**Kick-off: limb-worn hexapod for setting broken shin bones**

Our trauma robotics group needs a hexapod robot that is pinned to a broken lower leg and moves one fragment against the other. Surgeons now do this by hand, in the X-rays. They will steer it from another room. We build it for our own experiments and for partner laboratories, ten a year. A separate team makes the hand controller and control box.

**Fit**
- Legs up to 120 mm across. It must go on without passing over the foot.
- Bone pins: 4, 5 and 6 mm Schanz screws. The first experiments use a model shin bone, about 350 mm long, with two 4 mm half pins in each fragment.
- At most 330 mm across at either end (the other leg lies alongside) and 400 mm long, leaving out pins and cables. At most 4.5 kg.

**Motion and load**
- From mid-position, each taken alone: 20 mm each way along the bone, 40 mm sideways, 8° of tilt, 20° of twist. Speed 2 mm/s.
- Frame rating: 505 N along the bone together with a 20 kg payload across it. On the model bone: 60 N.
- Free play between its ends under 0.5 mm.

**Safety**
- It holds the bone when power fails, and still knows its position afterwards. It never searches for a zero on a patient.
- It reports the force on the bone and stops at a set limit, 60 N at first.
- One person holding the limb and one helper can free the leg without power or tools.

**Surroundings**
- Wiped and splashed with disinfectant; not steam sterilised. Runs last minutes. Supply 24 V DC, floating.

**Cost**
- €12,000 a robot in parts and labour.

**Making**
- We have a prototype shop with CNC mills and lathes, printers, sheet metal work and an electronics bench. Local suppliers do casting, moulding, heat treatment, grinding, broaching, laser cutting, coating, composites and circuit boards.

## Design

**What the bone asks of six struts**

A 120 mm leg in a 200 mm bore has 40 mm all round for swelling and for the handles of the pin clamps. A larger bore would lengthen the bone pins, and they are already the soft part. From the clamp to the bone a half pin is about 90 mm free. At 60 N, two 4 mm pins carry 30 N each: 30 × 90 / 6.3 mm³ = 430 MPa at the clamp, and an estimated 470 in the thinner threaded tip, against a yield of 690. So the frame's 505 N and the model bone's 60 N are separate ratings. Higher loads need thicker pins, and the full 505 N needs pins right through the limb.

The frame must go on round the leg. An open C-shaped ring would do that, but it springs far more than a closed ring of the same section. I split each ring into two halves with 24 mm half laps. A round nut's 8 mm spigot pins each lap, and an M5 lever closes it. The band runs from 200 to 240 mm, with six tabs out to 280. Carbon fibre would hardly show on X-rays, but laps and 28 accurate holes a half cost too much in it at forty halves a year. I take 7075 plate, 9.9 mm thick, hard anodised. One half serves in all four places.

The struts' pivots lie on a 260 mm circle, 24 mm from each ring's middle plane. They stand in pairs at every second tab and lean 44° round the ring to the tabs between. Upright struts would have no hold sideways. At mid-stroke a strut is 225 mm long and spans 203 mm along the bone and 97 mm across. Moving 40 mm sideways, or twisting 20°, then stretches the worst strut to 245 mm. I choose 200 to 250 mm between pivots.

The 505 N puts 505 / 6 / 0.90 = 93 N on each strut. The 200 N across adds about 160 N to the worst one. With the moments of an off-centre position I estimate 280 N, and 390 N at the worst corners of the strokes. I rate a strut at 350 N, with a 450 N peak.

**Thirty-six millimetres between neighbours**

The pivots of a pair are 36 mm apart. A 16 mm motor beside a 20 mm barrel makes a strut just as wide as that. Turned outward, the motor and its cover would reach about 316 mm across, which uses up most of the 330, and each strut would need another gear stage. So everything goes in line, within 20 mm diameter: load cell, encoder, motor, gearhead, bearings, screw and rod.

A small ball screw runs easily, but it back-drives and would need a brake, which costs money and length. A plain M6 × 1 screw has a lead angle of 3.4° and locks itself at any friction above about 0.05. The cost aim and the power-failure rule both point to it. At a friction of 0.15 it takes 0.22 N m at 350 N, about 0.25 with the drag of key and bearings, and about 0.32 at 450 N. The bought 24 V gearmotor gives 0.35 N m through its 103:1 gearhead, and 0.45 briefly. Its 120 rpm make 2 mm/s.

The gearhead shouldn't carry thrust. Two preloaded 4 × 12 × 4 angular contact bearings take it, and the screw's thinnest section under thrust, its M4 journal thread, sees 450 / 8.8 = 51 MPa besides the preload. A bronze nut slides in the guide tube on a 2 mm key. With the rod keyed and a universal joint at each end, the strut couldn't twist as the ring moves, so the rod's fork turns on a second pair of the same bearings.

Each joint is an 8 mm block with two crossed pins, and bends up to 50°. Its cross, its cross pin and the ring's fork are hardened 420 steel, ground to 0.02 mm of play. Over a strut, four pins add 0.08, the crosses' side float 0.02 and the nut 0.02: 0.12 mm in all. A second bronze nut with a finer outer thread takes up the screw's play.

**Knowing the force, and letting go**

60 N on the bone is only 11 N a strut. Motor current can't show that through a self-locking screw. I put the cell where all the thrust passes: the tail fork hangs on a 6 mm stem in the middle of a 1.2 mm diaphragm with a strain gauge on it. The control box sums the six thrusts.

A magnet on the motor's rear shaft gives position; one motor turn is 0.01 mm of stroke. The board counts turns in two independent ways, and a capacitor keeps it alive until the rotor stops and the count is stored. The strut is zeroed on its inner stop once, at assembly. If the two counts differ, all six struts halt until that rod has been measured.

Each bone pin lies in a vee that opens toward the other ring, under a loose jaw. Turn the lever back twice, swing the jaw aside, and the limb's own pull lifts the pin out. Two levers free one ring.

With shoulder screws in the laps, the frame would stay round the leg until someone found a hex key. So M5 levers close the four laps, and M6 levers hold the rod's end of the two struts that run from one half to the other. With a lap's lever out, its nut comes back 4.1 mm and the tongues part. An M5 lever's 2.8 kN in the middle of a lap hold 34 N m, where the 505 N alone ask for about 10; the payload's share has yet to be added. An M6 lever gives 2.3 kN. At a friction of 0.15 that holds 310 N across, and a strut at 350 N and 50° of bend pulls 270. At the 450 N peak it pulls 345, so the fork may slip by its pilot's play, 0.13 mm. That isn't solved yet: these two forks need a closer pilot or a stronger clamp.

**Sixty struts a year**

Sixty struts don't pay for casting or moulding tools, so the metal pieces are turned and milled. The barrel is four screwed sections of 303 stainless with fine threads, and each can be turned and bored from its ends. An O-ring closes each of the three seams and the tail fork's thread, and a wiper closes the rod. The stroke changes the air volume inside, so the barrel breathes through a membrane over a hole in the load cell's stem. Otherwise the pressure would load the diaphragm.

One 4 mm screened cable per strut carries motor, encoder and data. It leaves through a gland sunk in the tail's thick side, arches over the base joint and is tied along the rim of its own half of the base ring, so that no tie links the halves.

Bearings, screw, housing, coupling, motor and board form a cartridge. It slides into the motor sleeve with two dogs in notches, and the guide tube clamps it. Rod and nut run onto the screw before the tube goes on; nose cap and swivel follow. Finished struts bolt to the rings with one M6 shoulder screw at each end, or a lever at the two rod ends that part when the frame opens, so a faulty strut comes off whole once the others have moved the rings a few millimetres apart to free its pilots, and its cartridge comes out from the front once guide tube and tail fork are off, the gauge's lead unsoldered and the cable's gland slackened.

**Against the brief**

- Leg size: met. Pins and cables aside, the nearest things to the leg are the clamp handles, about 72 mm from the ring's centre as set; the leg needs 60.
- Going on round the leg: met by the split rings, but the struts are bolted on afterwards.
- Pins of 4 to 6 mm: met by vee, jaw and heel screw. The two blocks of a ring differ by 4 mm in height, so pairs of 5 or 6 mm pins need washers under one block to pass each other.
- Size: met, about 294 mm across the handles and 356 mm long at full stretch.
- Mass: not yet shown. I estimate 3.8 kg for the frame, and 4.1 kg with model bone, its pins and plugs, against 4.5; the pieces' masses have to be summed, and the first robot is to be weighed.
- Motion: met by the strokes, though the barred poses may yet cut into it. About 27 mm each way along the bone, 48 mm sideways, 24° of twist; 8° of tilt about the ring's centre moves a pivot 18 mm, which the stroke covers. On the model, strut 1 or 2 run alone brings the fragments together before its stroke ends, and the force limit must halt it.
- Speed: met, 2 mm/s.
- 505 N with 20 kg: met by estimate over most of the range, with the payload's weight at the ring's centre. At a few extreme corners the estimated 390 N exceeds the strut's continuous 350, though not its peak. There the rating is missed for continuous work. The control box bars every pose in which the full load would put more than 350 N on a strut. Which poses these are, and whether that leaves the brief's single motions whole, has to be worked out; the model has no list of them yet.
- 60 N on the model bone: met for strength. The pins bend, so each fragment may lag its ring by about 4 mm. X-rays show that; the encoders don't.
- Free play: 0.13 mm along the bone, and an estimated 0.4 across; to be tested.
- Holding without power: to be tested under vibration. The screw locks as long as its greased thread keeps a friction above about 0.05.
- Position after power loss, and the force limit: provided for, to be tested.
- Release by hand: provided for, to be tested. Two levers let go one fragment, four let go both, and six more open the frame. Whether these six stay tight and keep the laps shut under the full load, whether the two struts' pilots come out of the ring with no power to spread the rings, and whether the opened frame clears the pins, has to be tested. A 6 mm pin clears lever and jaw by only 0.5 mm.
- Disinfectant: to be tested. 303 and 420 stainless can pit in chlorine solutions, and nothing else protects the encoder board if water gets past the seals. Before release the board needs a protective coating, and the outer pieces a more resistant steel wherever the chosen disinfectant attacks them.
- 24 V floating supply: met at the motors; the isolation is the control box's task.
- Cost: not costed; parts and labour still have to be priced against the €12,000. The plain screws, the bought gearmotors, six equal struts and one half ring used four times serve it.

Two tight places remain. At the worst corner the joints' ears pass each other with less than 0.1 mm, and two cables bend to about 10 mm radius. They come from the slim joints and the close cable runs, and both remain open. The ears' tolerances have to be summed at that corner, and the ears slimmed or the corner barred if they can touch. The two cables need wider curves, or a cable rated to flex at that radius.

design.py (build123d, millimetres) builds the pieces and their assembly, and ends with product, the parts list, where each made piece names the folder of its shop programs. Its other words: bodies: what moves as one, the first standing still; joins: how the copies of a body hold; joints: a tree, each at 0 in the pose drawn; loops: pins that close a linkage; couples: gears, screws, belts and cables; cables: drawn only; order: each copy with the way it comes from, and how far; show: about six seconds of the product at work; stands: false if it is held, hung or bolted down; mounted: what a wall, door or bench holds; carries: the load of its use; yearly: how many are made in a year; spec: the ratings, loads, sizes and flows of such a product; drives: what moves each axis; tools: tool points with their payload; unit: two parts of one bought reducer or screw. Part 1 of 3:

FILE: design.py
"""Fracture reduction hexapod: two split fixator rings and six in-line screw struts, pinned to a model shin bone."""

import math

from build123d import *


# ---- Rings. Angles count from the first tab; a ring's +z points toward the ankle.
RING_BORE, RING_BAND, RING_OVER_TABS = 200, 240, 280
RING_THICK = 9.9
TABS, TAB_WIDTH, TAB_CORNER, TAB_ROOT = 6, 58, 5, 3.5
RING_HOLE, RING_EDGE = 8.03, 0.4  # 8 H7 once anodised
BAND_HOLES, BAND_CIRCLE = 36, 220
TAB_CIRCLE, TAB_STEP = 260, 8
LAP_AT, LAP_LONG, LAP_PLAY = -10, 24, 0.05
LAP_REACH, LAP_CORNER = 122, 3.5  # the lap lies in the band only, so that each tab and its struts belong to one half
LAP_NUT_D, LAP_NUT_LONG = 15, 13

FIRST_TAB = 13.5
CENTRE_HIGH = RING_OVER_TABS / 2
RING_SHIFT, RING_TURN = (-248.5, 12, 0), (-1, 1, -8.5)

# ---- Pin-and-block universal joints; z = 0 is the pivot
FORK_D, FORK_LONG, FORK_SLOT, FORK_DEEP, FORK_FLATS = 14, 19, 8.02, 7.9, 12
FORK_THREAD, FORK_PILOT, FORK_PILOT_LONG = 6, 7.9, 3  # the pilot stands in the ring's hole
EAR_R, EAR_ROOT, LEAD_IN = 3, 2.3, 0.4
STRUT_EAR, STRUT_EAR_HOLE = 3, 2.98  # half the ear's width; the dowel is pressed into both ears
STRUT_SLOT = 8.06  # milled, so wider than the ring fork's ground slot; this float lies square to the strut and adds nothing to its play
RING_EAR, RING_EAR_HOLE = 3.5, 4.52  # the cross pin turns in both ears
CROSS_WIDE, CROSS_HIGH, CROSS_HOLE, CROSS_SEAT = 8, 7, 3.02, 4.49  # it turns on the dowel, and the cross pin is pressed into its seat
CROSS_PIN_D, CROSS_PIN_LONG, CROSS_PIN_HOLE = 4.5, 13, 3.2
DOWEL_D, DOWEL_LONG = 3, 14  # ISO 2338
JOINT_CONE = 50  # degrees each way; the six strokes together ask for 49
BOLT_D, BOLT_HEAD, BOLT_HEAD_HIGH, BOLT_THREAD_LONG = 7.96, 13, 5.5, 11  # ISO 7379, 8 f9 / M6
FORK_SHOULDER, WASHER_THICK = 8, 1.6

# ---- Strut; stations are measured from its base pivot
SHORTEST, LONGEST, OVERRUN = 200, 250, 1  # between pivots; the hard stops lie 1 beyond
BARREL_D, BOSS_D, BOSS_AT = 20, 16, 11.5
TAIL_AT, SLEEVE_AT, TUBE_AT, CAP_AT, NOSE_AT = 21, 53, 111, 173, 176
SEAM_THREAD, FINE_PITCH, SEAM_GAP = 18, 0.5, 0.2  # the middle seam stays open, so that the tube clamps the drive
SEAM_CORE = SEAM_THREAD - FINE_PITCH
SPIGOT, SOCKET_THREAD, SOCKET_DEEP = 5.5, 6.3, 7.3
O_RING_UNDER, O_RING_CORD = 1, 0.7  # its bore is so much under the seam's thread
SEAL_UNDER, SEAL_OVER, SEAL_AT, SEAL_WIDE, SEAL_DEEP = 0.8, 0.3, 2, 1.1, 2.1  # groove and bore against the seam's thread: 21% squeeze
SEAL_LEAD_LONG, SEAL_LEAD_ANGLE = 0.7, 20  # lead-in to ISO 3601-2, wider than the unsqueezed ring and ending short of its groove; its edges are rounded in polishing
O_RING_AT = SEAL_AT - SEAL_WIDE / 2
TAIL_THREAD, TAIL_BORE, TAIL_FLOOR = 14, 16.5, 30.3
POCKET_D, POCKET_OFF, POCKET_FLOOR = 11, -2.5, 22.5  # for the board's plug; it lies off the axis and leaves a thick wall for the gland
PASSAGE_D, PASSAGE_OFF = 8, -1.5  # for the loop of the cable's cores and the gauge's lead
CAP_FLATS = 19  # for a thin spanner
CABLE_D, CABLE_HOLE, CABLE_AT = 4, 4.2, 26
CORE_D, CORE_CIRCLE, CORE_PITCH, CORE_BEND, CORE_TURN_AT = 0.6, 1.3, 1, 2.5, 22.5
SLEEVE_BORE, GUIDE_BORE = 16.2, 14
NOTCHES, NOTCH_WIDE, NOTCH_ACROSS, NOTCH_LONG, NOTCH_RELIEF = 10, 3, 17.2, 2.5, 1.5  # all round the sleeve's shoulder, since its thread ends at any angle
DOG_WIDE, DOG_BORE, DOG_ACROSS, DOG_LONG = 2.95, 16.06, 17.14, 2  # the adapter's two dogs stand in one pair of them
KEY_WIDE, KEY_LONG, KEY_FLOOR, KEYSEAT_WIDE, KEYWAY_WIDE, KEYWAY_TO = 2, 6, 5.75, 1.97, 2.05, 7.9  # DIN 6885 A 2 x 2 x 6 in a P9 seat
BUSH_SEAT, BUSH_D, ROD_BORE = 15, 14.96, 12
WIPER_CORD, WIPER_D, WIPER_LONG, NOSE_HOLE = 1, 13.6, 1.4, 12.4  # O-ring 12 x 1, 17% squeeze
LABEL_AT, LABEL_LONG, LABEL_ARC = 158, 14, 130

# ---- Cable gland, sunk in the tail's wall; its places are measured from the strut's axis
# The screw shortens the sealing ring by 10%, which necks the cable to 3.4 over 3.6 mm: about 90 N against pull and push
GLAND_THREAD, GLAND_FLOOR, GLAND_THREAD_TO, JACKET_END = 7, 3.8, 6.4, 3.4
GLAND_SEAL_BORE, GLAND_SEAL_LONG, GLAND_SQUEEZE = 3.8, 4, 0.4
GLAND_LONG, GLAND_FLATS, GLAND_FLATS_LONG = 4.1, 6, 1.5
GLAND_CORE, GLAND_AT = GLAND_THREAD - FINE_PITCH, GLAND_FLOOR + GLAND_SEAL_LONG - GLAND_SQUEEZE

# ---- Load cell: the tail fork hangs on a stem in the middle of a diaphragm, which so carries all of the strut's thrust
# At 450 N the diaphragm gives 0.007 mm under 180 MPa (the bar yields at 600), and its gauge reads 0.5 mV/V
STEM_D, STEM_LONG, STEM_ROOT, DIAPHRAGM = 6, 1.1, 0.5, 1.2
GAUGE_AT = BOSS_AT + DIAPHRAGM
GAUGE_D, GAUGE_BORE, FILM, GAUGE_LEAD_D, GAUGE_PADS_OFF = 12.6, 5.5, 0.2, 0.8, -6.2
VENT_HOLE, VENT_D = 2, 5  # the barrel breathes through the stem, so that the rod's stroke puts no pressure on diaphragm or seals

# ---- Rod, nut and screw
ROD_D, ROD_LONG, ROD_BACK = 11.95, 60, 83.5  # the last from the rod's pivot back to the nut
NECK_D, NECK_LONG = 9.6, 2.1
NECK_FLATS, ROD_HOLE, ROD_HOLE_DEEP = 8, 6.5, 57
NUT_D, NUT_LONG, NUT_THREAD = 13.93, 7.5, 10
BACKLASH_THREAD, BACKLASH_AT, BACKLASH_LONG, BACKLASH_SLOT, BACKLASH_SLOT_DEEP = 9, 0.3, 4, 2, 0.6
BACKLASH_SOCKET_THREAD, BACKLASH_SOCKET_DEEP = 4.7, 5.5
SCREW_D, SCREW_PITCH, SCREW_LONG = 6, 1, 64.5
RELIEF_D, RELIEF_WIDE = 4.6, 2  # behind an M6 thread
JOURNAL_D, JOURNAL_PITCH, JOURNAL_LONG, JOURNAL_THREAD, SCREW_TAIL = 4, 0.7, 11, 4, 15.5
LOCK_NUT_FLATS, LOCK_NUT_HIGH = 7, 2  # ISO 4035 M4
SHAFT_D, SHAFT_FLAT = 3, 1.1  # the flat's distance from the axis

# ---- Swivel between the rod and its fork, on the same pair of bearings as the screw; stations are measured back from the rod's pivot
BEARING_D, BEARING_WIDE, BEARING_INNER, BEARING_OUTER = 12, 4, 6.4, 10
SWIVEL_FLOOR, SWIVEL_SEAT, SWIVEL_LONG, SWIVEL_SHOULDER_D = 9.4, 13, 20, 6
SWIVEL_END = SWIVEL_SEAT + 2 * BEARING_WIDE
COLLAR_D, COLLAR_AT, COLLAR_LONG = 16, 17.2, 5
COLLAR_RELIEF, COLLAR_RELIEF_WIDE = 14.1, 1.5  # its thread runs out into this groove, so that the lip always seats on the bearings
SWIVEL_THREAD_TO = COLLAR_AT - 1
JOURNAL_AT = ROD_BACK - SWIVEL_END  # along the rod
# Play along a strut: four pins 0.08, side float of the two crosses in the rings' forks 0.02, nut 0.02, bearings none; 0.12 in all

STOP_AT = SHORTEST - OVERRUN - ROD_BACK - NUT_LONG
LIP = 1
SCREW_AT = STOP_AT - LIP
BEARINGS_AT = SCREW_AT - 2 * BEARING_WIDE
CARTRIDGE_D, HOUSING_NOSE, HOUSING_SPIGOT, HOUSING_STEP = 17.46, 13.97, 15.47, 3
RETAINER_THREAD, RETAINER_LONG, RETAINER_NOSE, RETAINER_SLOT, RETAINER_SLOT_DEEP = 13, 4.5, 1.5, 2, 1
HOUSING_AT = BEARINGS_AT - RETAINER_LONG
MOTOR_AT, MOTOR_D, GEARHEAD_LONG, MOTOR_LONG, GEAR_RATIO = 85, 16, 23, 24, 103
PILOT_D, PILOT_LONG, OUTPUT_LONG, ROTOR_SHAFT = 7, 1.5, 6, 1.5
FACE_CIRCLE, FACE_SCREWS, SMALL_SCREW, SMALL_HOLE = 12, 3, 1.6, 1.8
ADAPTER_BORE, ADAPTER_PLATE, WINDOW_WIDE = 15.5, 2, 3.5
BREATHER_CIRCLE, BREATHER_ANGLE, BREATHER_DEEP = 14.2, 120, 3  # lets the air pass the gearhead's edge
ADAPTER_LONG = HOUSING_AT + HOUSING_STEP - MOTOR_AT
COUPLING_AT, COUPLING_D, COUPLING_LONG = 87.3, 8.4, 8.7
SET_SCREW, SET_SCREW_LONG, SET_SCREWS_AT = 2.5, 3, (2, 5.8)
MOTOR_REAR = MOTOR_AT - GEARHEAD_LONG - MOTOR_LONG
MAGNET_D, MAGNET_LONG, MAGNET_GAP = 6, 2, 0.5
BOARD_D, BOARD_THICK, BOARD_CIRCLE, TERMINAL_HOLE, TERMINAL_ANGLE = 15.8, 1, 11.4, 0.8, 45
TERMINALS = [(BOARD_CIRCLE / 2 * math.cos(math.radians(TERMINAL_ANGLE)), side * BOARD_CIRCLE / 2 * math.sin(math.radians(TERMINAL_ANGLE))) for side in (1, -1)]
CARRIER_BORE, CARRIER_LONG, CARRIER_HOLE, POST_WIDE, POST_HIGH = 8, 4.5, 1, 4, 2.2
BOARD_AT = MOTOR_REAR - CARRIER_LONG - BOARD_THICK
HEADER, HEADER_MOUTH, PLUG_GRIP, PLUG_BODY = (8, 2.9, 4.25), (7, 1.9, 3), 0.06, 2  # JST SH, six ways
HEADER_OFF = -3  # from the axis, away from the cable's hole
# The motor gives 5 mN m at 12,400 rpm, and the gearhead 0.35 N m at 120 rpm, 0.45 briefly.
# Screw, key, bush and joint pins are packed with PTFE grease (NSF H1). The screw then takes 0.25 N m at the rated thrust and 0.32 at the peak; with 40% more friction, 0.34 and 0.44.
RATED_THRUST, PEAK_THRUST, STRUT_SPEED = 350, 450, 2  # N and mm/s, each strut; pull and payload together ask for 280 N as drawn, and 390 at the ends of the strokes
RATED_PULL, PAYLOAD = 505, 20  # N along the bone, kg across it, at the rings
# N along the bone at which the load cells halt the robot, by the pins in a fragment; the pins yield at 690 MPa
PIN_PULL = 60  # the model bone's two 4 mm half pins: 470 MPa. Two 6 mm half pins take 200 N (430 MPa), two 6 mm pins right through the limb the rated 505 N (280 MPa)

# ---- Pin blocks; z = 0 lies on the ring, x points away from the bone
BLOCK_WIDE, BLOCK_SIDES, BLOCK_EDGE = 12, (-7.5, 14.5), 0.8
PIN_HIGH, PIN_LOW = 16, 12  # a fragment's two pins pass each other inside the bone
BLOCK_SPIGOT, BLOCK_SPIGOT_LONG = 7.95, 9  # long enough for three ring washers under the block, which let 6 mm pins pass each other
PIN_OFFSET, CLAMP_OFFSET, HEEL_OFFSET = -3, 5.5, 11.5  # from the spigot; a 6 mm pin rises past the lever's hub and the turned jaw
BED_ABOVE, JAW_GAP = 0.6, 0.6  # the block's top over the pin's axis, and the jaw over that; the vee takes pins of 4 to 6 mm
JAW_WIDE, JAW_THICK, JAW_GROOVE_D, JAW_EDGE = 10, 4, 6.35, 0.4
HEEL_THREAD, HEEL_CORE, HEEL_LONG, HEEL_THREAD_DEEP = 4, 3.3, 8, 8.6  # it stands 0.6, 1.8 or 3 out, to keep the jaw level on a 4, 5 or 6 mm pin
BLOCK_THREAD_TO, CLAMP_THREAD_DEEP, TAP_ROOM = 1.7, 8.6, 1.5  # above the ring, and below the block's top
LEVER_THREAD, LEVER_CORE, LEVER_HOLE, LEVER_STUD = 5, 4.2, 5.5, 12
STRUT_LEVER_STUD = 20  # M6, into a strut's fork
BLOCK_LEVER_HIGH, PIN_LEVER_HIGH = 24, 22
PIN_D, PIN_LONG, PIN_TIP_D, PIN_TIP_LONG, PIN_FLAT, PIN_FLAT_LONG = 4, 180, 3, 50, 1.5, 12
PIN_THREAD_LONG = 30  # as deep as the bone; the rest of the tip is plain
VEE_DEEP, JAW_GROOVE_DEEP = BED_ABOVE + PIN_D / math.sqrt(2), PIN_D / 2 - BED_ABOVE - JAW_GAP
PIN_HEIGHTS = (PIN_HIGH, PIN_LOW) * 2
PIN_TIPS = (-17.5, -11.5, -8.5, -11.5)  # from their ring's centre; each point goes through the bone and ends flush with its far wall
# ring, hole, and the way in which the ring's lever and the pin's lever point
PIN_PLACES = [("base", 30, 295, 185), ("base", -50, 280, 95), ("moving", 40, 335, 230), ("moving", -40, 115, 85)]

# ---- Struts 1 to 6 stand in pairs on every second tab, and lean apart to the tabs between
TAB_PITCH = 360 / TABS
STRUTS = [(tab * TAB_PITCH, side) for tab in range(0, TABS, 2) for side in (-1, 1)]
FOOT_ANGLES = [tab + side * TAB_STEP for tab, side in STRUTS]
HEAD_ANGLES = [tab + side * (TAB_PITCH - TAB_STEP) for tab, side in STRUTS]
CABLE_TURNS = (44, 66, 90, 175, 150, 105)  # the way in which each cable leaves its barrel
LABEL_TURNS = (-149, -137, 25, 25, 25, 25)
LEGS = range(len(STRUTS))
CROSSING = {0: 200, 3: 270}  # the struts that run from one half to the other, and the way in which the lever at the rod's end points
LAP_LEVER_WAYS = [("base", 260), ("base", 260), ("moving", 80), ("moving", 80)]

# ---- Cable ties on the base ring
TAB_TIES, SPAN_TIES = (0, 60, 120, 180), (20, 100, 200)  # no cable is tied to both halves
CABLE_ON_TAB, CABLE_ON_SPAN, LANE, RIM_STEP = 142, 134, 2, 10
TIE_WIDE, TIE_THICK, TIE_HEAD, TIE_SQUEEZE = 2.5, 1, (4.5, 4.5, 4), 0.4
PLUG_D, PLUG_LONG, PLUG_NOSE_D, PLUG_NOSE_LONG, SOCKET_LONG = 12, 20, 9, 8, 36
PLUG_ROW, PLUG_STEP = (145, 66), 15

# ---- Model bone about the base ring's centre: x, y, lowest z, highest z, width
KNEE_SHAFT = [(-112, 1, -10.5, 13, 23), (-82, 0.5, -13, 11, 24), (-54, 0, -15.5, 9, 26), (-28, 0, -17.5, 8.5, 29), (-4, 0, -21.5, 11, 35), (18, 0, -31, 13.5, 46), (34, 0, -40.5, 18.5, 60)]
KNEE_END = [(38, 0, -42, 20, 63), (42, 0, -39.5, 20.5, 62.5), (46, 0, -32.5, 20, 58), (50, 0, -24, 17.5, 48), (55, 0, -13, 4, 18)]
ANKLE_SHAFT = [(-116, -6, -4.5, 19, 23), (-150, -1.5, -5.5, 17, 22), (-182, 3, -6.5, 15.5, 22), (-211, 6.5, -8, 13.5, 22), (-236, 10, -9, 12.5, 23), (-256, 12, -11.5, 14.5, 30), (-269, 13.5, -15.5, 19.5, 37)]
ANKLE_END = [(-272, 14, -16.5, 20, 38.5), (-275, 14, -17, 17.5, 38), (-279, 14, -17.5, 11, 35), (-283, 14, -17.5, 4, 30), (-289, 14, -15, -3, 16)]
KNEE_HOLLOWS, ANKLE_HOLLOWS = [(72, 11, 20), (64, -35, 22)], [(-288, 13, 12)]  # the joint faces, which run along y: x, z, radius
PIT_D, PIT_DEEP = 2.5, 3  # each fragment has a small blind hole
KNEE_PIT, ANKLE_PIT = Pos(52, -19, -5) * Rot(Z=-20) * Rot(Y=90), Pos(-225, -2, 0.5) * Rot(X=90)

UPWARD = (Align.CENTER, Align.CENTER, Align.MIN)
DOWNWARD = (Align.CENTER, Align.CENTER, Align.MAX)


# ======== Turned outlines: (diameter, z), or (diameter, z, chamfer) at a broken corner
def corners(outline):
    """The outline's points (radius, z), from the axis and back to it, with its chamfers worked in."""
    plain = [(0, outline[0][1]), *outline, (0, outline[-1][1])]
    points = []
    for k, (d, z, *broken) in enumerate(plain):
        here = Vector(d / 2, z)
        steps = [(Vector(plain[n][0] / 2, plain[n][1]) - here).normalized() * broken[0] for n in (k - 1, k + 1)] if broken else [Vector()]
        points += [(here.X + step.X, here.Y + step.Y) for step in steps]
    return [p for k, p in enumerate(points) if k == 0 or math.dist(p, points[k - 1]) > 1e-6]


def section(outline):
    """Half section of a turned outline, to revolve about z."""
    with BuildSketch(Plane.XZ) as half:
        with BuildLine():
            Polyline(corners(outline), close=True)
        make_face()
    return half.sketch


def groove(root_d, z, wide):
    """Half section of an outside groove that begins at z."""
    with BuildSketch(Plane.XZ) as half:
        with Locations((root_d / 2, z)):
            Rectangle(2, wide, align=Align.MIN)
    return half.sketch


def mouth(d, z, lead_in, way):
    """A bore's chamfered mouth at z; way is -1 where the outline begins and 1 where it ends."""
    return [(d, z - way * lead_in), (d + 2 * lead_in, z)][::way]


def seam_socket(z, d=SEAM_THREAD):
    """Threaded socket of a barrel seam with its mouth at z, and the bore for the O-ring with its lead-in."""
    bore, flare = d + SEAL_OVER, SEAL_LEAD_LONG * math.tan(math.radians(SEAL_LEAD_ANGLE))
    return [(d, z - SOCKET_THREAD), (d, z - SEAL_DEEP - 0.15), (bore, z - SEAL_DEEP), (bore, z - SEAL_LEAD_LONG), (bore + 2 * flare, z)]


def socket_floor(z):
    return [(SEAM_CORE, z - SOCKET_DEEP), (SEAM_CORE, z - SOCKET_THREAD)]


def barrel(length, edge=0.2, d=SEAM_THREAD, rear_edge=0.2):
    """A barrel section with its threaded spigot behind z = 0."""
    return [(d, -SPIGOT, 0.35), (d, 0), (BARREL_D, 0, rear_edge), (BARREL_D, length, edge)]


def seal_groove(d=SEAM_THREAD):
    """Half section of the O-ring's groove in such a spigot."""
    return groove(d - SEAL_UNDER, -SEAL_AT, SEAL_WIDE)


def drill_point(d):
    return d / 2 / math.tan(math.radians(59))


TAIL_LONG, SLEEVE_LONG, TUBE_LONG, CAP_LONG = SLEEVE_AT - TAIL_AT, TUBE_AT - SLEEVE_AT - SEAM_GAP, CAP_AT - TUBE_AT, NOSE_AT - CAP_AT
SLEEVE_SHOULDER = MOTOR_AT - SLEEVE_AT
RELIEF_AT = SLEEVE_SHOULDER - NOTCH_LONG - NOTCH_RELIEF
HOUSING_LONG, HOUSING_SHOULDER = STOP_AT - HOUSING_AT, TUBE_AT - SPIGOT - HOUSING_AT

FORK_OUT = [(FORK_D, -RING_EAR), (FORK_D, FORK_LONG, 0.3), (FORK_PILOT, FORK_LONG), (FORK_PILOT, FORK_LONG + FORK_PILOT_LONG, 0.4)]
FORK_IN = [(FORK_THREAD, FORK_DEEP - 1), *mouth(FORK_THREAD, FORK_LONG + FORK_PILOT_LONG, 0.1, 1)]
SWIVEL_OUT = [(FORK_D, -STRUT_EAR), (FORK_D, SWIVEL_LONG, 0.35)]
SWIVEL_IN = [(BEARING_OUTER, SWIVEL_FLOOR), (BEARING_OUTER, SWIVEL_SEAT), (BEARING_D, SWIVEL_SEAT), *mouth(BEARING_D, SWIVEL_LONG, 0.3, 1)]
TAIL_FORK_OUT = [(FORK_D, -STRUT_EAR), (FORK_D, BOSS_AT), (BOSS_D, BOSS_AT, 0.5), (BOSS_D, TAIL_AT, 0.2)]
TAIL_FORK_IN = [(TAIL_THREAD - FINE_PITCH, GAUGE_AT), (TAIL_THREAD - FINE_PITCH, TAIL_AT - SOCKET_THREAD), *seam_socket(TAIL_AT, TAIL_THREAD)]
TAIL_OUT = barrel(TAIL_LONG, d=TAIL_THREAD, rear_edge=0.8)
TAIL_IN = [(TAIL_BORE, TAIL_FLOOR - TAIL_AT), (TAIL_BORE, TAIL_LONG - SOCKET_DEEP), *socket_floor(TAIL_LONG), *seam_socket(TAIL_LONG)]
GLAND_OUT = [(GLAND_THREAD, 0, 0.35), (GLAND_THREAD, GLAND_LONG, 0.35)]
GLAND_IN = [(CABLE_HOLE, 0), *mouth(CABLE_HOLE, GLAND_LONG, 0.4, 1)]
SLEEVE_OUT = barrel(SLEEVE_LONG)
SLEEVE_IN = [*mouth(SLEEVE_BORE, -SPIGOT, 0.15, -1), (SLEEVE_BORE, SLEEVE_SHOULDER), (SEAM_CORE, SLEEVE_SHOULDER), (SEAM_CORE, SLEEVE_LONG - SOCKET_THREAD), *seam_socket(SLEEVE_LONG)]
TUBE_OUT = barrel(TUBE_LONG)
TUBE_IN = [*mouth(GUIDE_BORE, -SPIGOT, 0.3, -1), (GUIDE_BORE, TUBE_LONG - SOCKET_DEEP), *socket_floor(TUBE_LONG), *seam_socket(TUBE_LONG)]
CAP_OUT = barrel(CAP_LONG, 1)
CAP_IN = [*mouth(BUSH_SEAT, -SPIGOT, 0.3, -1), (BUSH_SEAT, 0), (WIPER_D, 0), (WIPER_D, WIPER_LONG), (NOSE_HOLE, WIPER_LONG), (NOSE_HOLE, CAP_LONG)]
BUSH_OUT = [(BUSH_D, 0), (BUSH_D, SPIGOT, 0.3)]
BUSH_IN = [*mouth(ROD_BORE, 0, 0.3, -1), (ROD_BORE, SPIGOT)]
ROD_OUT = [(ROD_D, 0, 0.2), (ROD_D, ROD_LONG, 0.6), (NECK_D, ROD_LONG), (NECK_D, ROD_LONG + NECK_LONG), (SWIVEL_SHOULDER_D, ROD_LONG + NECK_LONG), (SWIVEL_SHOULDER_D, JOURNAL_AT),
           (JOURNAL_D, JOURNAL_AT), (JOURNAL_D, JOURNAL_AT + JOURNAL_LONG, 0.5)]
ROD_IN = [*mouth(NUT_THREAD, 0, 0.1, -1), (NUT_THREAD, SOCKET_THREAD), (NUT_THREAD - FINE_PITCH, SOCKET_THREAD), (NUT_THREAD - FINE_PITCH, SOCKET_DEEP), (ROD_HOLE, SOCKET_DEEP),
          (ROD_HOLE, ROD_HOLE_DEEP), (0, ROD_HOLE_DEEP + drill_point(ROD_HOLE))]
COLLAR_OUT = [(COLLAR_D, 0, 0.4), (COLLAR_D, COLLAR_LONG, 0.6)]
COLLAR_LIP = SWIVEL_END - COLLAR_AT
COLLAR_THREAD_DEEP = COLLAR_LIP - COLLAR_RELIEF_WIDE
COLLAR_IN = [*mouth(FORK_D, 0, 0.1, -1), (FORK_D, COLLAR_THREAD_DEEP), (COLLAR_RELIEF, COLLAR_THREAD_DEEP), (COLLAR_RELIEF, COLLAR_LIP), (BEARING_OUTER, COLLAR_LIP), (BEARING_OUTER, COLLAR_LONG)]
NUT_OUT = [(NUT_D, 0, 0.3), (NUT_D, NUT_LONG, 0.3), (NUT_THREAD, NUT_LONG), (NUT_THREAD, NUT_LONG + SPIGOT, 0.35)]
NUT_IN = [*mouth(BACKLASH_THREAD, 0, 0.1, -1), (BACKLASH_THREAD, BACKLASH_SOCKET_THREAD), (BACKLASH_THREAD - FINE_PITCH, BACKLASH_SOCKET_THREAD), (BACKLASH_THREAD - FINE_PITCH, BACKLASH_SOCKET_DEEP),
          (SCREW_D, BACKLASH_SOCKET_DEEP), (SCREW_D, NUT_LONG + SPIGOT)]
BACKLASH_OUT = [(BACKLASH_THREAD, 0), (BACKLASH_THREAD, BACKLASH_LONG, 0.35)]
NUT_RELIEF, NUT_RELIEF_WIDE = NUT_THREAD - 0.8, 1.5
SCREW_OUT = [(SHAFT_D - 0.02, -SCREW_TAIL, 0.3), (SHAFT_D - 0.02, -JOURNAL_LONG), (JOURNAL_D, 0.5 - JOURNAL_LONG), (JOURNAL_D, 0), (SCREW_D, 0), (SCREW_D, SCREW_LONG, 0.7)]
HOUSING_OUT = [(HOUSING_SPIGOT, 0, 0.3), (HOUSING_SPIGOT, HOUSING_STEP), (CARTRIDGE_D, HOUSING_STEP, 0.1), (CARTRIDGE_D, HOUSING_SHOULDER, 0.1), (HOUSING_NOSE, HOUSING_SHOULDER), (HOUSING_NOSE, HOUSING_LONG, 0.3)]
HOUSING_THREAD_DEEP = RETAINER_LONG - 0.7
HOUSING_IN = [*mouth(RETAINER_THREAD, 0, 0.1, -1), (RETAINER_THREAD, HOUSING_THREAD_DEEP), (RETAINER_THREAD - FINE_PITCH, HOUSING_THREAD_DEEP), (RETAINER_THREAD - FINE_PITCH, RETAINER_LONG),
              (BEARING_D, RETAINER_LONG + 0.25), (BEARING_D, HOUSING_LONG - LIP), (BEARING_OUTER, HOUSING_LONG - LIP), (BEARING_OUTER, HOUSING_LONG)]
RETAINER_OUT = [(RETAINER_THREAD, 0, 0.35), (RETAINER_THREAD, RETAINER_LONG - RETAINER_NOSE, 0.35), (BEARING_D - 0.2, RETAINER_LONG - RETAINER_NOSE), (BEARING_D - 0.2, RETAINER_LONG)]
ADAPTER_OUT = [(DOG_ACROSS, -DOG_LONG, 0.2), (DOG_ACROSS, 0), (CARTRIDGE_D, 0), (CARTRIDGE_D, ADAPTER_LONG, 0.1)]
ADAPTER_IN = [(DOG_BORE, -DOG_LONG), (DOG_BORE, 0), *mouth(PILOT_D, 0, 0.3, -1), (PILOT_D, ADAPTER_PLATE), (ADAPTER_BORE, ADAPTER_PLATE), *mouth(ADAPTER_BORE, ADAPTER_LONG, 0.3, 1)]
WINDOW_AT = [COUPLING_AT - MOTOR_AT + z for z in SET_SCREWS_AT]
COUPLING_OUT = [(COUPLING_D, 0, 0.3), (COUPLING_D, COUPLING_LONG, 0.3)]
COUPLING_IN = [*mouth(SHAFT_D, 0, 0.3, -1), *mouth(SHAFT_D, COUPLING_LONG, 0.3, 1)]
CARRIER_OUT = [(BOARD_D, 0), (BOARD_D, CARRIER_LONG)]
CROSS_PIN_OUT = [(CROSS_PIN_D, -CROSS_PIN_LONG / 2, LEAD_IN), (CROSS_PIN_D, CROSS_PIN_LONG / 2, LEAD_IN)]
LAP_NUT_OUT = [(BLOCK_SPIGOT, -BLOCK_SPIGOT_LONG, 0.3), (BLOCK_SPIGOT, 0), (LAP_NUT_D, 0, 0.5), (LAP_NUT_D, LAP_NUT_LONG, 1.2)]


# ======== Places
def ring_place(shift=(0, 0, 0), turn=(0, 0, 0)):
    """A ring across the bone, with its x axis on the first tab."""
    across = Location(Plane((0, 0, 0), x_dir=(0, -1, 0), z_dir=(-1, 0, 0))) * Rot(Z=FIRST_TAB)
    return Pos(0, 0, CENTRE_HIGH) * Pos(shift) * Rot(Z=turn[2]) * Rot(Y=turn[1]) * Rot(X=turn[0]) * across


def point(place, x=0, y=0, z=0):
    return (place * Pos(x, y, z)).position


def way(place, x=0, y=0, z=0):
    return point(place, x, y, z) - place.position


def frame(origin, pin, hub):
    """The place whose y axis is a fork's pin and whose z axis is its hub."""
    return Location(Plane(origin, x_dir=pin.cross(hub), z_dir=hub))


FLIP = Rot(Y=180)
BASE, MOVING = ring_place(), ring_place(RING_SHIFT, RING_TURN)
FACE = RING_THICK / 2
PIVOT = FACE + FORK_LONG
BASE_HOLES = [BASE * Rot(Z=hole) * Pos(TAB_CIRCLE / 2) for hole in FOOT_ANGLES]
MOVING_HOLES = [MOVING * Rot(Z=hole) * Pos(TAB_CIRCLE / 2) for hole in HEAD_ANGLES]
FEET = [point(hole, z=PIVOT) for hole in BASE_HOLES]


def heads(ring):
    return [point(ring * Rot(Z=hole), TAB_CIRCLE / 2, 0, -PIVOT) for hole in HEAD_ANGLES]


HEADS = heads(MOVING)
LENGTHS = [(head - foot).length for foot, head in zip(FEET, HEADS)]
ALONG = [(head - foot).normalized() for foot, head in zip(FEET, HEADS)]
BASE_PINS = [way(BASE * Rot(Z=turn), x=1) for turn in CABLE_TURNS]
STRUT_PINS = [along.cross(pin).normalized() for along, pin in zip(ALONG, BASE_PINS)]
HEAD_PINS = [way(hole, x=1) for hole in MOVING_HOLES]
ROD_PINS = [along.cross(pin).normalized() for along, pin in zip(ALONG, HEAD_PINS)]
BARRELS = [frame(foot, pin, along) for foot, pin, along in zip(FEET, STRUT_PINS, ALONG)]
RODS = [place * Pos(Z=length) for place, length in zip(BARRELS, LENGTHS)]
SWIVELS = [frame(head, pin, -along) for head, pin, along in zip(HEADS, ROD_PINS, ALONG)]
FORKS = [*(frame(foot, pin, way(BASE, z=-1)) for foot, pin in zip(FEET, BASE_PINS)), *(frame(head, pin, way(MOVING, z=1)) for head, pin in zip(HEADS, HEAD_PINS))]
CROSSES = [frame(at, pin, other.cross(pin)) for at, pin, other in zip(FEET + HEADS, STRUT_PINS + ROD_PINS, BASE_PINS + HEAD_PINS)]
RINGS = {"base": BASE, "moving": MOVING}


def on_band(ring, hole):
    """A hole of the inner row, on the struts' side of the ring."""
    return RINGS[ring] * Rot(Z=hole) * Pos(BAND_CIRCLE / 2) * Rot(X=180 if ring == "moving" else 0) * Pos(Z=FACE)


def lever_place(seat, ring, pointing):
    return Location(Plane(seat.position, x_dir=way(RINGS[ring] * Rot(Z=pointing), x=1), z_dir=way(seat, z=1)))


LAPS = [on_band(ring, LAP_AT + half) for ring in RINGS for half in (0, 180)]
BLOCKS = [on_band(ring, hole) * Rot(Z=math.degrees(math.asin(2 * PIN_OFFSET / BAND_CIRCLE))) for ring, hole, _, _ in PIN_PLACES]  # turned so that the pin points at the ring's centre
PINS = [block * Pos(tip - BAND_CIRCLE / 2, PIN_OFFSET, high) * Rot(Y=90) for block, tip, high in zip(BLOCKS, PIN_TIPS, PIN_HEIGHTS)]
JAWS = [block * Pos(Z=high + BED_ABOVE + JAW_GAP) for block, high in zip(BLOCKS, PIN_HEIGHTS)]
BLOCK_LEVERS = [lever_place(block * Pos(Z=-RING_THICK - WASHER_THICK) * FLIP, ring, pointing) for block, (ring, _, pointing, _) in zip(BLOCKS, PIN_PLACES)]
LAP_LEVERS = [lever_place(lap * Pos(Z=-RING_THICK - WASHER_THICK) * FLIP, ring, pointing) for lap, (ring, pointing) in zip(LAPS, LAP_LEVER_WAYS)]
STRUT_LEVERS = [lever_place(MOVING_HOLES[leg] * Pos(Z=FACE + WASHER_THICK), "moving", pointing) for leg, pointing in CROSSING.items()]
PIN_LEVERS = [lever_place(jaw * Pos(0, CLAMP_OFFSET, JAW_THICK), ring, pointing) for jaw, (ring, _, _, pointing) in zip(JAWS, PIN_PLACES)]
GLANDS = [place * Pos(Z=CABLE_AT) * Rot(Y=90) for place in BARRELS]
BONE = Pos(0, 0, CENTRE_HIGH)


def on_each(places, *spots):
    """Every spot on every place; a plain number is a station along z."""
    return [place * (spot if isinstance(spot, Location) else Pos(Z=spot)) for place in places for spot in spots]


# ======== Made pieces: rings and pin hardware
def ring_outline():
    """The whole ring's face: a band with six tabs."""
    with BuildSketch() as outline:
        with PolarLocations(RING_OVER_TABS / 4, TABS):
            Rectangle(RING_OVER_TABS / 2 + 1, TAB_WIDTH)
        Circle(RING_OVER_TABS / 2, mode=Mode.INTERSECT)
        Circle(RING_BAND / 2)
        fillet([v for v in outline.vertices() if abs(Vector(v).length - RING_OVER_TABS / 2) < 0.01 and abs(v.Y) > 1], TAB_CORNER)
        fillet([v for v in outline.vertices() if abs(Vector(v).length - RING_BAND / 2) < 0.01], TAB_ROOT)
        Circle(RING_BORE / 2, mode=Mode.SUBTRACT)
    return outline.sketch


def lap_room():
    """Where the other half's tongue lies at the first lap, seen along the ring's axis."""
    with BuildSketch(Plane.XY.rotated((0, 0, LAP_AT))) as room:
        with Locations((LAP_REACH, LAP_LONG / 2)):
            RectangleRounded(2 * LAP_LONG, 2 * LAP_LONG, LAP_CORNER, align=Align.MAX)
    return room.sketch


def half_outline():
    """One half's face with both tongues. The tab at the second lap belongs to the other half."""
    with BuildSketch() as outline:
        with Locations(Rot(Z=LAP_AT)):
            with Locations((-LAP_REACH + LAP_PLAY, -LAP_LONG / 2 + LAP_PLAY)):
                RectangleRounded(RING_OVER_TABS, RING_OVER_TABS, LAP_CORNER, align=Align.MIN)
        add(ring_outline(), mode=Mode.INTERSECT)
    return outline.sketch


def hole_at(circle, angle):
    return circle / 2 * math.cos(math.radians(angle)), circle / 2 * math.sin(math.radians(angle))


HALF_HOLES = [*(hole_at(BAND_CIRCLE, LAP_AT + k * 360 / BAND_HOLES) for k in range(BAND_HOLES // 2 + 1)),
              *(hole_at(TAB_CIRCLE, tab * TAB_PITCH + k * TAB_STEP) for tab in range(TABS // 2) for k in (-1, 0, 1))]


def make_half_ring():
    """Half a fixator ring with three whole tabs and a half lap at each end. Two close round the limb with two levers; the struts are bolted on afterwards."""
    with BuildPart() as part:
        extrude(half_outline(), amount=FACE, both=True)
        with Locations(HALF_HOLES):
            Hole(RING_HOLE / 2)
        chamfer(part.edges().filter_by(Plane.XY), RING_EDGE)
        extrude(lap_room(), amount=RING_THICK, dir=(0, 0, -1), mode=Mode.SUBTRACT)
        with Locations(Rot(Z=LAP_AT) * Pos(Y=LAP_LONG / 2)):
            Box(RING_OVER_TABS / 2, 2 * LAP_LONG, RING_THICK, align=(Align.MAX, Align.MAX, Align.MIN), mode=Mode.SUBTRACT)
    return part.part


def make_lap_nut():
    """Knurled round nut whose spigot pins a ring's two tongues; a lever draws it tight from the other side."""
    with BuildPart() as part:
        revolve(section(LAP_NUT_OUT))
        revolve(tapped_hole(LEVER_THREAD, LEVER_CORE, -BLOCK_SPIGOT_LONG, BLOCK_THREAD_TO), mode=Mode.SUBTRACT)
    return part.part


def tapped_hole(d, core, start, end):
    """Half section of a blind thread, with the drilled room beyond its end."""
    on = math.copysign(1, end - start)
    floor = end + on * TAP_ROOM
    return section([(d, start), (d, end), (core, end), (core, floor), (0, floor + on * drill_point(core))])


def clamp_outline(wide):
    """Plan of a pin block or its jaw."""
    with BuildSketch() as outline:
        with Locations((0, sum(BLOCK_SIDES) / 2)):
            RectangleRounded(wide, BLOCK_SIDES[1] - BLOCK_SIDES[0], BLOCK_EDGE)
    return outline.sketch


def make_pin_block(pin_high=PIN_HIGH):
    """Stands in a ring hole on its spigot. Its vee is open toward the other ring, which is the way that traction pulls the pin."""
    top = pin_high + BED_ABOVE
    with BuildPart() as part:
        extrude(clamp_outline(BLOCK_WIDE), amount=top)
        revolve(section([(BLOCK_SPIGOT, -BLOCK_SPIGOT_LONG, 0.3), (BLOCK_SPIGOT, 0)]))
        revolve(tapped_hole(LEVER_THREAD, LEVER_CORE, -BLOCK_SPIGOT_LONG, BLOCK_THREAD_TO), mode=Mode.SUBTRACT)
        for y, d, core, deep in ((CLAMP_OFFSET, LEVER_THREAD, LEVER_CORE, CLAMP_THREAD_DEEP), (HEEL_OFFSET, HEEL_THREAD, HEEL_CORE, HEEL_THREAD_DEEP)):
            revolve(Pos(Y=y) * tapped_hole(d, core, top, top - deep), Axis((0, y, 0), (0, 0, 1)), mode=Mode.SUBTRACT)
        with BuildSketch(Plane.YZ):
            with Locations((PIN_OFFSET, top)):
                RegularPolygon(VEE_DEEP, 4)
        extrude(amount=BLOCK_WIDE, both=True, mode=Mode.SUBTRACT)
    return part.part


def make_low_pin_block():
    """The block of a fragment's second pin."""
    return make_pin_block(PIN_LOW)


def make_pin_jaw():
    """Hardened strap over the pin and the heel screw; the lever's 2.8 kN press the pin with 1.1. With the lever two turns back it swings a quarter turn aside, and the pin is free."""
    with BuildPart() as part:
        extrude(clamp_outline(JAW_WIDE), amount=JAW_THICK)
        chamfer(part.edges().group_by(Axis.Z)[-1], JAW_EDGE)
        with Locations((0, CLAMP_OFFSET)):
            Hole(LEVER_HOLE / 2)
        with BuildSketch(Plane.YZ):
            with Locations((PIN_OFFSET, JAW_GROOVE_DEEP - JAW_GROOVE_D / 2)):
                Circle(JAW_GROOVE_D / 2)
        extrude(amount=JAW_WIDE, both=True, mode=Mode.SUBTRACT)
    return part.part


# ======== Made pieces: universal joints
def fork_waste(ear, hole, slot):
    """What is taken off a fork's end to leave two round ears with their pin hole, led in from +y."""
    with BuildPart() as waste:
        with BuildSketch(Plane.XZ) as side:
            with Locations((0, FORK_DEEP)):
                Rectangle(2 * FORK_D, 2 * FORK_DEEP, align=(Align.CENTER, Align.MAX))
                if ear > EAR_R:
                    RectangleRounded(2 * ear, 2 * (FORK_DEEP + ear), EAR_R, mode=Mode.SUBTRACT)
                else:
                    SlotCenterToCenter(2 * FORK_DEEP, 2 * ear, rotation=90, mode=Mode.SUBTRACT)
            fillet([v for v in side.vertices() if abs(v.Y - FORK_DEEP) < 0.01 and abs(v.X) < FORK_D / 2], EAR_ROOT)
            Circle(hole / 2)
        extrude(amount=FORK_D, both=True)
        Box(2 * FORK_D, slot, 2 * FORK_DEEP)
        with Locations(Plane.XZ.offset(-FORK_D / 2)):
            Cone(hole / 2 + LEAD_IN, hole / 2 - LEAD_IN, 2 * LEAD_IN, align=UPWARD)
    return waste.part


def make_fork():
    """Hardened joint fork for either ring. Its pilot stands in the ring's hole, and a spanner holds it on its flats while the screw is tightened."""
    with BuildPart() as part:
        revolve(section(FORK_OUT))
        revolve(section(FORK_IN), mode=Mode.SUBTRACT)
        add(fork_waste(RING_EAR, RING_EAR_HOLE, FORK_SLOT), mode=Mode.SUBTRACT)
        Box(FORK_FLATS, FORK_D + 2, 4 * FORK_LONG, mode=Mode.INTERSECT)
    return part.part


def make_swivel_fork():
    """The rod's joint fork. It turns on two bearings in line with the strut, so that the thrust has no arm on them."""
    with BuildPart() as part:
        revolve(section(SWIVEL_OUT))
        revolve(section(SWIVEL_IN), mode=Mode.SUBTRACT)
        add(fork_waste(STRUT_EAR, STRUT_EAR_HOLE, STRUT_SLOT), mode=Mode.SUBTRACT)
    return part.part


def make_cross():
    """Hardened centre block: the cross pin is pressed through it along x, and it turns on the dowel along y."""
    with BuildPart() as part:
        Box(CROSS_WIDE, CROSS_WIDE, CROSS_HIGH)
        fillet(part.edges().filter_by(Axis.Z), 1)
        chamfer(part.edges().filter_by(Plane.XY), LEAD_IN)
        for plane, hole in ((Plane.YZ, CROSS_SEAT), (Plane.ZX, CROSS_HOLE)):
            with Locations(plane.offset(CROSS_WIDE / 2)):
                CounterSinkHole(hole / 2, hole / 2 + LEAD_IN / 2, counter_sink_angle=90)
    return part.part


def make_cross_pin():
    """Hardened pin that runs in both ears of a ring's fork. The dowel passes through it, so it can't walk out."""
    with BuildPart() as part:
        revolve(section(CROSS_PIN_OUT))
        with Locations(Plane.XZ):
            Hole(CROSS_PIN_HOLE / 2)
    return part.part


# ======== Made pieces: barrel
def make_tail_fork():
    """The barrel's joint fork and the strut's load cell in one piece, of bar that is sold hardened and tempered; the gauge lies on the floor of its socket."""
    with BuildPart() as part:
        revolve(section(TAIL_FORK_OUT))
        revolve(section(TAIL_FORK_IN), mode=Mode.SUBTRACT)
        with BuildSketch(Plane.XZ):
            with Locations((STEM_D / 2, BOSS_AT)):
                RectangleRounded(FORK_D, STEM_LONG, STEM_ROOT, align=(Align.MIN, Align.MAX))
        revolve(mode=Mode.SUBTRACT)
        add(fork_waste(STRUT_EAR, STRUT_EAR_HOLE, STRUT_SLOT), mode=Mode.SUBTRACT)
        Hole(VENT_HOLE / 2)
    return part.part


def make_tail_housing():
    """Rear barrel section; it covers the encoder, and its thick side holds the cable's gland."""
    with BuildPart() as part:
        revolve(section(TAIL_OUT))
        revolve(section(TAIL_IN), mode=Mode.SUBTRACT)
        revolve(seal_groove(TAIL_THREAD), mode=Mode.SUBTRACT)
        with Locations((POCKET_OFF, 0, POCKET_FLOOR - TAIL_AT)):
            Cylinder(POCKET_D / 2, TAIL_LONG, align=UPWARD, mode=Mode.SUBTRACT)
        with Locations((PASSAGE_OFF, 0)):
            Hole(PASSAGE_D / 2)
        for d, floor in ((CABLE_HOLE, 0), (GLAND_CORE, GLAND_FLOOR), (GLAND_THREAD, GLAND_THREAD_TO)):
            with BuildSketch(Plane.YZ.offset(floor)):
                with Locations((0, CABLE_AT - TAIL_AT)):
                    Circle(d / 2)
            extrude(amount=BARREL_D, mode=Mode.SUBTRACT)
    return part.part


def make_gland_screw():
    """Hollow screw that presses the sealing ring onto the cable; only its spanner flats stand out of the barrel."""
    with BuildPart() as part:
        revolve(section(GLAND_OUT))
        revolve(section(GLAND_IN), mode=Mode.SUBTRACT)
        with Locations((0, 0, GLAND_LONG)):
            with PolarLocations(GLAND_FLATS / 2, 2, 90):
                Box(GLAND_THREAD, GLAND_THREAD, GLAND_FLATS_LONG, align=(Align.MIN, Align.CENTER, Align.MAX), mode=Mode.SUBTRACT)
    return part.part


def make_motor_sleeve():
    """Middle barrel section; the drive cartridge is clamped on its inner shoulder, whose notches take the motor's reaction."""
    with BuildPart() as part:
        revolve(section(SLEEVE_OUT))
        revolve(section(SLEEVE_IN), mode=Mode.SUBTRACT)
        with Locations((0, 0, RELIEF_AT)):
            Cylinder(SEAM_CORE / 2, NOTCH_RELIEF, align=UPWARD, mode=Mode.SUBTRACT)
            with PolarLocations(NOTCH_ACROSS / 4, NOTCHES):
                Box(NOTCH_ACROSS / 2, NOTCH_WIDE, NOTCH_RELIEF + NOTCH_LONG, align=UPWARD, mode=Mode.SUBTRACT)
        revolve(seal_groove(), mode=Mode.SUBTRACT)
    return part.part


def make_guide_tube():
    """Front barrel section; its bore and keyway guide the drive nut."""
    with BuildPart() as part:
        revolve(section(TUBE_OUT))
        revolve(section(TUBE_IN), mode=Mode.SUBTRACT)
        revolve(seal_groove(), mode=Mode.SUBTRACT)
        with BuildSketch():
            Rectangle(KEYWAY_TO, KEYWAY_WIDE, align=(Align.MIN, Align.CENTER))
        extrude(amount=TUBE_LONG, both=True, mode=Mode.SUBTRACT)
    return part.part


def make_nose_cap():
    """Closes the barrel and holds the bush and the wiper."""
    with BuildPart() as part:
        revolve(section(CAP_OUT))
        revolve(section(CAP_IN), mode=Mode.SUBTRACT)
        Box(BARREL_D + 2, CAP_FLATS, 4 * SPIGOT, mode=Mode.INTERSECT)
        revolve(seal_groove(), mode=Mode.SUBTRACT)
    return part.part


def make_nose_bush():
    """Plain bearing of the rod and the nut's outer stop; bonded against its shoulder, so that its bore keeps its size."""
    with BuildPart() as part:
        revolve(section(BUSH_OUT))
        revolve(section(BUSH_IN), mode=Mode.SUBTRACT)
    return part.part


# ======== Made pieces: rod and drive
def make_rod():
    """Hollow sliding rod: the nut screws into one end, and the swivel's bearings are clamped on the other."""
    with BuildPart() as part:
        revolve(section(ROD_OUT))
        revolve(section(ROD_IN), mode=Mode.SUBTRACT)
        with Locations((0, 0, ROD_LONG)):
            with PolarLocations(NECK_FLATS / 2, 2, 90):
                Box(ROD_D, ROD_D, NECK_LONG, align=(Align.MIN, Align.CENTER, Align.MIN), mode=Mode.SUBTRACT)
    return part.part

def make_rod_collar():
    """Knurled cap nut on the swivel fork; its lip clamps the bearings' outer rings."""
    with BuildPart() as part:
        revolve(section(COLLAR_OUT))
        revolve(section(COLLAR_IN), mode=Mode.SUBTRACT)
    return part.part


def make_drive_nut():
    """Bronze nut and guide piston, with the seat of its key and the socket of the backlash ring."""
    with BuildPart() as part:
        revolve(section(NUT_OUT))
        revolve(groove(NUT_RELIEF, NUT_LONG, NUT_RELIEF_WIDE), mode=Mode.SUBTRACT)
        revolve(section(NUT_IN), mode=Mode.SUBTRACT)
        with BuildSketch(Plane.YZ.offset(KEY_FLOOR)):
            with Locations((0, NUT_LONG / 2)):
                SlotOverall(KEY_LONG, KEYSEAT_WIDE, rotation=90)
        extrude(amount=KEY_WIDE, mode=Mode.SUBTRACT)
    return part.part


def make_backlash_ring():
    """Second nut on the screw. Its outer thread has half the screw's pitch, so turning it in takes up the play; it is set to 0.02 and locked."""
    with BuildPart() as part:
        revolve(section(BACKLASH_OUT))
        Hole(SCREW_D / 2)
        Box(BACKLASH_SLOT, 2 * BACKLASH_THREAD, 2 * BACKLASH_SLOT_DEEP, mode=Mode.SUBTRACT)
    return part.part


def make_lead_screw():
    """Self-locking M6 x 1 screw; z = 0 is the shoulder on its bearings."""
    with BuildPart() as part:
        revolve(section(SCREW_OUT))
        revolve(groove(RELIEF_D, LIP, RELIEF_WIDE), mode=Mode.SUBTRACT)
        with Locations((SHAFT_FLAT, 0, -JOURNAL_LONG - 0.5)):
            Box(SHAFT_D, SHAFT_D, SCREW_TAIL, align=(Align.MIN, Align.CENTER, Align.MAX), mode=Mode.SUBTRACT)
    return part.part


def make_bearing_housing():
    """Leads the screw's thrust into the barrel; its nose is the nut's inner stop."""
    with BuildPart() as part:
        revolve(section(HOUSING_OUT))
        revolve(section(HOUSING_IN), mode=Mode.SUBTRACT)
    return part.part


def make_bearing_retainer():
    """Slotted ring that preloads the outer rings."""
    with BuildPart() as part:
        revolve(section(RETAINER_OUT))
        Hole(BEARING_OUTER / 2)
        Box(RETAINER_SLOT, 2 * RETAINER_THREAD, 2 * RETAINER_SLOT_DEEP, mode=Mode.SUBTRACT)
    return part.part


def make_motor_adapter():
    """Cup that centres the gearhead on the bearing housing, with two dogs against turning, a breather and a window to the set screws."""
    with BuildPart() as part:
        revolve(section(ADAPTER_OUT))
        revolve(section(ADAPTER_IN), mode=Mode.SUBTRACT)
        with PolarLocations(DOG_WIDE / 2, 2, 90):
            Box(CARTRIDGE_D, CARTRIDGE_D, DOG_LONG, align=(Align.MIN, Align.CENTER, Align.MAX), mode=Mode.SUBTRACT)
        with PolarLocations(FACE_CIRCLE / 2, FACE_SCREWS, 180 / FACE_SCREWS):
            Hole(SMALL_HOLE / 2)
        breather = Pos(hole_at(BREATHER_CIRCLE, BREATHER_ANGLE))
        revolve(breather * section([(SMALL_HOLE, 0), (SMALL_HOLE, BREATHER_DEEP - drill_point(SMALL_HOLE)), (0, BREATHER_DEEP)]), Axis.Z.located(breather), mode=Mode.SUBTRACT)
        with BuildSketch(Plane.YZ):
            with Locations((0, sum(WINDOW_AT) / 2)):
                SlotCenterToCenter(WINDOW_AT[1] - WINDOW_AT[0], WINDOW_WIDE, rotation=90)
        extrude(amount=CARTRIDGE_D, mode=Mode.SUBTRACT)
    return part.part


def make_coupling():
    """Sleeve with a set screw on the flat of each shaft."""
    with BuildPart() as part:
        revolve(section(COUPLING_OUT))
        revolve(section(COUPLING_IN), mode=Mode.SUBTRACT)
        with BuildSketch(Plane.YZ):
            with Locations([(0, z) for z in SET_SCREWS_AT]):
                Circle(SET_SCREW / 2)
        extrude(amount=COUPLING_D, mode=Mode.SUBTRACT)
    return part.part


def make_board_carrier():
    """Holds the encoder board off the magnet and insulates the motor's terminals; the board's parts lie between its two posts."""
    with BuildPart() as part:
        revolve(section(CARRIER_OUT))
        Hole(CARRIER_BORE / 2)
        with PolarLocations(POST_WIDE / 2, 2):
            Box(BOARD_D, BOARD_D, POST_HIGH, align=(Align.MIN, Align.CENTER, Align.MIN), mode=Mode.SUBTRACT)
        with PolarLocations(BOARD_CIRCLE / 2, 2, 90):
            Hole(SMALL_HOLE / 2)
        with Locations(TERMINALS):
            Hole(CARRIER_HOLE / 2)
    return part.part


def make_encoder_board():
    """Multi-turn encoder and gauge reader: angle sensor, counter and line driver on top, facing the magnet; turn latch, header and the gauge's pads underneath."""
    with BuildPart() as part:
        Cylinder(BOARD_D / 2, BOARD_THICK, align=UPWARD)
        with PolarLocations(BOARD_CIRCLE / 2, 2, 90):
            Hole(SMALL_HOLE / 2)
        with Locations(TERMINALS):
            Hole(TERMINAL_HOLE / 2)
    return part.part


# ======== Bought pieces
def make_motor_case():
    """Gearhead and motor can; z = 0 is the mounting face."""
    rear = -GEARHEAD_LONG - MOTOR_LONG
    with BuildPart() as part:
        revolve(section([(MOTOR_D, rear, 0.4), (MOTOR_D, 0, 0.3), (PILOT_D - 0.02, 0), (PILOT_D - 0.02, PILOT_LONG, 0.2)]))
        revolve(groove(MOTOR_D - 0.6, -GEARHEAD_LONG, 0.5), mode=Mode.SUBTRACT)
        shaft = ROTOR_SHAFT + 0.06
        revolve(section([(shaft, rear), (shaft, rear + 4.5), (11, rear + 4.5), (11, -GEARHEAD_LONG - 2), (shaft, -GEARHEAD_LONG - 2), (shaft, 1 - GEARHEAD_LONG), (13, 1 - GEARHEAD_LONG),
                         (13, -5), (SHAFT_D + 0.04, -5), (SHAFT_D + 0.04, PILOT_LONG)]), mode=Mode.SUBTRACT)
        with PolarLocations(FACE_CIRCLE / 2, FACE_SCREWS, 180 / FACE_SCREWS):
            Cylinder(SMALL_SCREW / 2, 4, align=DOWNWARD, mode=Mode.SUBTRACT)
        with Locations((0, 0, rear)):
            with PolarLocations(BOARD_CIRCLE / 2, 2, 90):
                Cylinder(SMALL_SCREW / 2, 4, align=UPWARD, mode=Mode.SUBTRACT)
            with Locations(TERMINALS):
                Cylinder(0.3, CARRIER_LONG + BOARD_THICK + 0.8, align=DOWNWARD)
    return part.part


def make_motor_rotor():
    """Armature with its sun pinion and rear shaft."""
    rear = -GEARHEAD_LONG - MOTOR_LONG
    with BuildPart() as part:
        revolve(section([(ROTOR_SHAFT, rear - MAGNET_GAP - MAGNET_LONG), (ROTOR_SHAFT, rear + 4.55), (10.4, rear + 4.55), (10.4, -GEARHEAD_LONG - 2.05), (ROTOR_SHAFT, -GEARHEAD_LONG - 2.05),
                         (ROTOR_SHAFT, 1.5 - GEARHEAD_LONG), (4, 1.5 - GEARHEAD_LONG), (4, 5 - GEARHEAD_LONG)]))
    return part.part


def make_gearhead_output():
    """Planet carriers and the output shaft with its flat."""
    with BuildPart() as part:
        revolve(section([(12.6, 1.05 - GEARHEAD_LONG), (12.6, -5.05), (SHAFT_D - 0.02, -5.05), (SHAFT_D - 0.02, OUTPUT_LONG, 0.3)]))
        with Locations((0, 0, 5.5 - GEARHEAD_LONG)):
            Cylinder(2.2, 5, align=DOWNWARD, mode=Mode.SUBTRACT)
        with Locations((SHAFT_FLAT, 0, PILOT_LONG + 0.5)):
            Box(SHAFT_D, SHAFT_D, OUTPUT_LONG, align=(Align.MIN, Align.CENTER, Align.MIN), mode=Mode.SUBTRACT)
    return part.part


def make_plain_ring(bore, outside, thick):
    """Washer, magnet, sealing ring or gauge."""
    with BuildPart() as part:
        Cylinder(outside / 2, thick, align=UPWARD)
        Hole(bore / 2)
    return part.part


def make_inner_ring():
    with BuildPart() as part:
        Cylinder(BEARING_INNER / 2, BEARING_WIDE, align=UPWARD)
        revolve(section([*mouth(JOURNAL_D, 0, 0.2, -1), *mouth(JOURNAL_D, BEARING_WIDE, 0.2, 1)]), mode=Mode.SUBTRACT)
    return part.part


def make_outer_ring():
    """Outer ring with its balls and cage."""
    with BuildPart() as part:
        revolve(section([(BEARING_D, 0, 0.25), (BEARING_D, BEARING_WIDE, 0.25)]))
        revolve(section([(BEARING_OUTER, 0), (BEARING_OUTER, 0.3), (BEARING_INNER + 0.04, 0.3), (BEARING_INNER + 0.04, BEARING_WIDE - 0.3), (BEARING_OUTER, BEARING_WIDE - 0.3), (BEARING_OUTER, BEARING_WIDE)]), mode=Mode.SUBTRACT)
    return part.part


def make_cap_screw(d, length, head, high, key):
    with BuildPart() as part:
        revolve(section([(d, -length, 0.12 * d), (d, 0), (head, 0), (head, high, 0.1 * d)]))
        with BuildSketch(Plane.XY.offset(high)):
            RegularPolygon(key / 2, 6, major_radius=False)
        extrude(amount=-0.55 * high, mode=Mode.SUBTRACT)
    return part.part


def make_shoulder_screw(shoulder):
    with BuildPart() as part:
        revolve(section([(FORK_THREAD, -shoulder - BOLT_THREAD_LONG, 0.7), (FORK_THREAD, -shoulder), (BOLT_D, -shoulder, 0.2), (BOLT_D, 0), (BOLT_HEAD, 0), (BOLT_HEAD, BOLT_HEAD_HIGH, 0.9)]))
        with BuildSketch(Plane.XY.offset(BOLT_HEAD_HIGH)):
            RegularPolygon(2, 6, major_radius=False)
        extrude(amount=-3.3, mode=Mode.SUBTRACT)
    return part.part


def make_set_screw(d, length, key):
    with BuildPart() as part:
        revolve(section([(d, -length, 0.12 * d), (d, 0)]))
        with BuildSketch():
            RegularPolygon(key / 2, 6, major_radius=False)
        extrude(amount=-0.4 * d, mode=Mode.SUBTRACT)
    return part.part


def make_lock_nut():
    with BuildPart() as part:
        with BuildSketch():
            RegularPolygon(LOCK_NUT_FLATS / 2, 6, major_radius=False)
        extrude(amount=LOCK_NUT_HIGH)
        revolve(section([(8.1, 0, 0.5), (8.1, LOCK_NUT_HIGH, 0.5)]), mode=Mode.INTERSECT)
        Hole(JOURNAL_D / 2)
    return part.part


def make_dowel():
    with BuildPart() as part:
        revolve(section([(DOWEL_D, 0, 0.3), (DOWEL_D, DOWEL_LONG, 0.3)]))
    return part.part


def make_key():
    with BuildPart() as part:
        with BuildSketch():
            SlotOverall(KEY_LONG, KEY_WIDE)
        extrude(amount=KEY_WIDE)
    return part.part


def make_o_ring(bore, cord):
    with BuildPart() as part:
        Torus((bore + cord) / 2, cord / 2)
    return part.part


def make_vent():
    """Self-adhesive membrane that passes air and no liquid."""
    with BuildPart() as part:
        Cylinder(VENT_D / 2, FILM, align=UPWARD)
    return part.part
